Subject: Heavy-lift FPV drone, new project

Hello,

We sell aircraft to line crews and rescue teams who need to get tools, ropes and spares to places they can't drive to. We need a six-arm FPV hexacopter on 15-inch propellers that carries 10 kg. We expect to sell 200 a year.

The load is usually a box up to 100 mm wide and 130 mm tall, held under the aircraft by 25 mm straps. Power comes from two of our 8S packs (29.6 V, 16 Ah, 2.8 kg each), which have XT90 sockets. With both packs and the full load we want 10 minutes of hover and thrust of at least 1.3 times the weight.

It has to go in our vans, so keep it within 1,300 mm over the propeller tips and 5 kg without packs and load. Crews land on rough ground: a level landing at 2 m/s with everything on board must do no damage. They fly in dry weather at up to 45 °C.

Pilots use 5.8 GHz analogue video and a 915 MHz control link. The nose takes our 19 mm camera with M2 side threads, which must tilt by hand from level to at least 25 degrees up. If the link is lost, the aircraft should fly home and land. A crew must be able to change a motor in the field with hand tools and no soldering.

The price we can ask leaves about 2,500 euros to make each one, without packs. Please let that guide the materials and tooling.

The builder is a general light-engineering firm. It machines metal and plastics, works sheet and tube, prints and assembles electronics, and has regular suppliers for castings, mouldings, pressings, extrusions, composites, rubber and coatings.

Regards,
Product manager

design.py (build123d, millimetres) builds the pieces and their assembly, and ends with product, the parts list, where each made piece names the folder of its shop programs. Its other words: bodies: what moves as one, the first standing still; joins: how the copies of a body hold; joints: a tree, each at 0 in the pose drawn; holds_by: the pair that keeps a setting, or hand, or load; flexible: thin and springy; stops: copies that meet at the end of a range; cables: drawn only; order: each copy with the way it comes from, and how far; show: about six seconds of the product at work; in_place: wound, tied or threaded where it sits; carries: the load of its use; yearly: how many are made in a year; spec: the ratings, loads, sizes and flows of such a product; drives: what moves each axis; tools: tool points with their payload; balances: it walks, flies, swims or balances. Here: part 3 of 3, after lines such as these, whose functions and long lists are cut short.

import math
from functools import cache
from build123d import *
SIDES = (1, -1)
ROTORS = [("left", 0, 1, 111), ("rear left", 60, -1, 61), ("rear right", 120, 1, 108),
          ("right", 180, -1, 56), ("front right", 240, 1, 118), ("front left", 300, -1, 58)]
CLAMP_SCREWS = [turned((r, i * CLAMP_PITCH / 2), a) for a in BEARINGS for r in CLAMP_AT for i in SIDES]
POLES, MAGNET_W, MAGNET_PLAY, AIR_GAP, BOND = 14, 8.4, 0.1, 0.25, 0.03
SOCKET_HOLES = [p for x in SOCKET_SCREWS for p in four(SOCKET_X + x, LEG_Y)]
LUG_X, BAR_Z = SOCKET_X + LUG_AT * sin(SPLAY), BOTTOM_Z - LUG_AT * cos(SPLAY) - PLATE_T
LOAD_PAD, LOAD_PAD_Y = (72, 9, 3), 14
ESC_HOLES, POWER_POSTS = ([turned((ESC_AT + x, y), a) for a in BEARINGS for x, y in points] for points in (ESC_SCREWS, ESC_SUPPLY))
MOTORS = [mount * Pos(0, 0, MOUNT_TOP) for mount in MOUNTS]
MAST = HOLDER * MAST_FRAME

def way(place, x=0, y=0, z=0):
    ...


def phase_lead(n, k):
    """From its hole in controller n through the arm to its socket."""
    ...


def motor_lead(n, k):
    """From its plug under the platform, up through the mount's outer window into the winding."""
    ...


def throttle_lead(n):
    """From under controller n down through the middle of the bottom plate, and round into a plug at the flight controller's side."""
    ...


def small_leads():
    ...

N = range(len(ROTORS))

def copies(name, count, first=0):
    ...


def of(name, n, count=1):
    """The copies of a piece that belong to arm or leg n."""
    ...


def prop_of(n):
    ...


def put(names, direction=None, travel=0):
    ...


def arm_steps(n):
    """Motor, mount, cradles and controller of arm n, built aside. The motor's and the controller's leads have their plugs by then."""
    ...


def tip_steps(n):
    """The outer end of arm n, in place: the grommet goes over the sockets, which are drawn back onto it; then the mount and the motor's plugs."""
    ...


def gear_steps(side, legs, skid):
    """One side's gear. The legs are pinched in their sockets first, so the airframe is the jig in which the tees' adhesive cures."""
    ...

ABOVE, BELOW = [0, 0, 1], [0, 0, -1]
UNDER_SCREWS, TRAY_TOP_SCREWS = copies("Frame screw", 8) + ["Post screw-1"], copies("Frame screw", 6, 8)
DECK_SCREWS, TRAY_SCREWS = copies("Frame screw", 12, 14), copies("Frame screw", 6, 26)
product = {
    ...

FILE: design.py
    # 0.025 N m/A over 2.8 A of idling: 0.9 N m at 40 A and 1.4 N m at 60 A; 380 rpm/V at 29.6 V is 11,250 rpm without a propeller.
    # A propeller lifts 48 N at about 7,500 rpm and 1.1 N m; hovering with two packs and 10 kg takes 0.7 N m.
    # With 48 milliohms from lead to lead a motor then loses 110 W, and the air through its base and bell holds it about 65 K over ambient.
    # The 10 kg rating is for 8S packs, with thrust 1.5 times weight; 6S packs have that reserve up to 7 kg
    "drives": [{"joint": f"{ROTORS[n][0]} rotor", "by": [f"Stator core-{n + 1}", of("Magnet", n, POLES)[0]],
                "rated": 0.9, "peak": 1.4, "speed": 11250 * 6, "brake": False} for n in N],
    "tools": [{"on": "Load bar-1", "at": [0, 0, BAR_Z - LOAD_PAD[2]], "payload_kg": 10}],
    "carries": [{"on": copies("Load bar", 2), "newtons": 100}, {"on": ["Top plate-1"], "newtons": 55}],
    "balances": True,
    # Pack rail: two like 6S to 8S packs (22.2 to 33.6 V) at the same charge, strapped on by the pilot, through the two XT90 plugs into
    #   the 360 A power board. Hovering with 10 kg takes 125 A, 48 N on each rotor 215 to 260 A as the packs sag, and peak torque
    #   305 A; the six controllers limit at 360 A, or 180 A a plug. The rail has no fuse, which would drop the aircraft.
    #   The plugs carry the hover within their 90 A each, and more in bursts, when the board's copper takes their contacts' heat.
    #   The board loses 2 W in a hover and 18 W at 360 A, which two thermal pads lead into the top plate.
    #   Each controller reads its own current by Kelvin-sensed shunts, and the flight controller shows their sum to the pilot.
    #   Each speed controller (60 A) takes its supply through two copper links of 3.6 mm2, and drives its motor through three 14 AWG leads
    #   with 70 A plugs. It senses the rotor by back-EMF, brakes it electrically, and makes its own 12 V by a 65 V step-down converter.
    #   24 hybrid capacitors of 120 uF, 63 V and 4.6 A take the ripple: 18 A a controller, of which hovering asks 15 A at most.
    # 12 V rail, 3 A: from the regulator, which a plugged pair of leads feeds from the power board through a 2 A fuse; it serves the
    # video transmitter (1.2 A) and the camera (0.1 A), each by a pair of its own.
    # 5 V rail, 1 A: made on the flight controller by a 65 V converter, which has its own 1 A fuse and blocking diode on the power board
    #   and a latching lead with three contacts a pole. Satellite module, receiver and buzzer have a plug each on it; each of these
    # leads holds supply, return and signals.
    # Throttle: six leads from the flight controller's two motor plugs. Video: camera, overlay chip, transmitter, antenna.
    # Stop: the radio's disarm switch stops all six controllers; pulling the plugs isolates the aircraft. If the link is lost it holds
    #   its place for 3 s, flies home by satellite and lands (without a fix it sinks where it is), and disarms only on the ground.
    # The flight controller's eight lead sockets stand on its upper face, and no two have the same number of pins. All leads are plugged
    #   into it on the bench; their far ends go up through the bottom plate with the tray, and are plugged from above in the open arm bay.
    "cables": [run(n, k) for n in N for k in (-1, 0, 1) for run in (phase_lead, motor_lead)] + [throttle_lead(n) for n in N] + small_leads(),
    "order": [
        *[step for n in N for step in arm_steps(n)],
        {"group": "power board", "steps": [
            put("Power board-1"), put(copies("Board spacer", 4), ABOVE, 5),
            *[put(of("Battery plug", n) + of("Plug pin", n, 2), ABOVE, 8) for n in range(2)]]},
        *[{"group": f"load bar {n + 1}", "steps": [put(of("Load bar", n)), put(of("Load pad", n, 2), BELOW, 5)]} for n in range(2)],
        {"group": "top", "steps": [put("Top plate-1"), put(copies("Grip pad", 4), ABOVE, 5)]},
        {"group": "flight controller", "steps": [put("Flight controller-1"), put(copies("Damper", 4), BELOW, 10)]},
        # The tray leaves the bench with all its leads plugged in
        {"group": "tray", "steps": [
            put("Tray-1"), put(copies("Stack screw", 4), BELOW, 25), put(copies("Stack foot nut", 4), ABOVE, 20),
            put("@flight controller", ABOVE, 20), put(copies("Stack nut", 4), ABOVE, 10),
            put(["Video transmitter-1", "Regulator-1", "Receiver-1", "Buzzer-1"], ABOVE, 20), put(copies("Transmitter screw", 4), BELOW, 10)]},
        {"group": "camera", "steps": [
            put("Camera-1"), *[step for n, i in enumerate(SIDES) for step in (
                put(of("Friction washer", n), [i, 0, 0], 5), put(of("Camera cheek", n), [i, 0, 0], 5), put(of("Wave washer", n), [i, 0, 0], 5),
                put(of("Camera screw", n, 2), [i, 0, 0], 10))]]},
        put("Bottom plate-1"), put(copies("Press nut", len(SOCKET_HOLES)) + copies("Controller spacer", len(ESC_HOLES)), ABOVE, 5),
        put(["Hub trim-1", "Slot trim-1", "Coax grommet-1"], ABOVE, 8),
        put(copies("Bay standoff", 8) + ["Board post-1"], ABOVE, 5), put(UNDER_SCREWS, BELOW, 12),
        put(copies("Tray standoff", 6), BELOW, 5), put(TRAY_TOP_SCREWS, ABOVE, 12),
        *[put(f"@{name} {n + 1}", ABOVE, 35) for n in N for name in ("controller", "sink")], put(copies("Controller screw", len(ESC_HOLES)), ABOVE, 35),
        # Each tube is threaded over its controller's three leads, and laid on its dowel
        *[put(f"@{name} {n + 1}", ABOVE, 35) for n in N for name in ("inner cradle", "outer cradle", "tube")],
        put(copies("Inner cap", 6) + copies("Outer cap", 6), ABOVE, 20), put(copies("Clamp screw", len(CLAMP_SCREWS)), BELOW, 30),
        put(copies("Leg socket", 4), BELOW, 10), put(copies("Socket screw", len(SOCKET_HOLES)), BELOW, 40),
        # The throttle leads are plugged into the controllers through the open middle of the bay
        put("@tray", BELOW, 35), put(TRAY_SCREWS, BELOW, 12),
        *gear_steps("left", (0, 3), "Skid-1"), *gear_steps("right", (1, 2), "Skid-2"),
        *[step for n in N for step in tip_steps(n)],
        put("@power board", ABOVE, 30), put(copies("Terminal screw", len(POWER_POSTS)) + ["Post screw-2"], ABOVE, 25),
        # The two sockets in the power board's nose edge take their leads before the camera goes in
        put(["Terminal cover-1"] + copies("Board thermal pad", 2), ABOVE, 10), put("@camera", ABOVE, 40), put("Antenna holder-1", ABOVE, 35),
        put("@top", ABOVE, 20), put(copies("Lid screw", len(CLAMP_SCREWS)) + DECK_SCREWS, ABOVE, 15),
        # The satellite module is plugged above the top plate, and its lead's slack goes back through the hole
        put(["GPS board-1", "GPS patch-1"], ABOVE, 5),
        put(copies("Plug cap", 2), ABOVE, 10),
        put(copies("Buckle", 4), ABOVE, 10), {"put": copies("Strap", 4), "in_place": "threaded"},
        put("Video antenna-1", way(MAST, z=1), 25), put("Dipole-1", BELOW, 12),
        put("@load bar 1", BELOW, 10), put("@load bar 2", BELOW, 10), put(copies("Bar screw", 8), BELOW, 15),
        *[put(names, way(MOTORS[n], z=1), 25) for n in N for names in (prop_of(n), of("Propeller washer", n), of("Propeller nut", n))],
    ],
    "show": [
        {"move": {"camera tilt": 25}, "seconds": 1},
        {"move": {f"{name} rotor": sense * 360 for name, _, sense, _ in ROTORS}, "seconds": 1.5, "steady": True},
        {"move": {f"{name} rotor": sense * 2520 for name, _, sense, _ in ROTORS}, "seconds": 4, "steady": True},
    ],
    "spec": {"grams": 3800, "volts": 29.6, "loads": [{"on": "Bell-1", "newtons": 48, "way": way(MOTORS[0], z=1)}]},
}
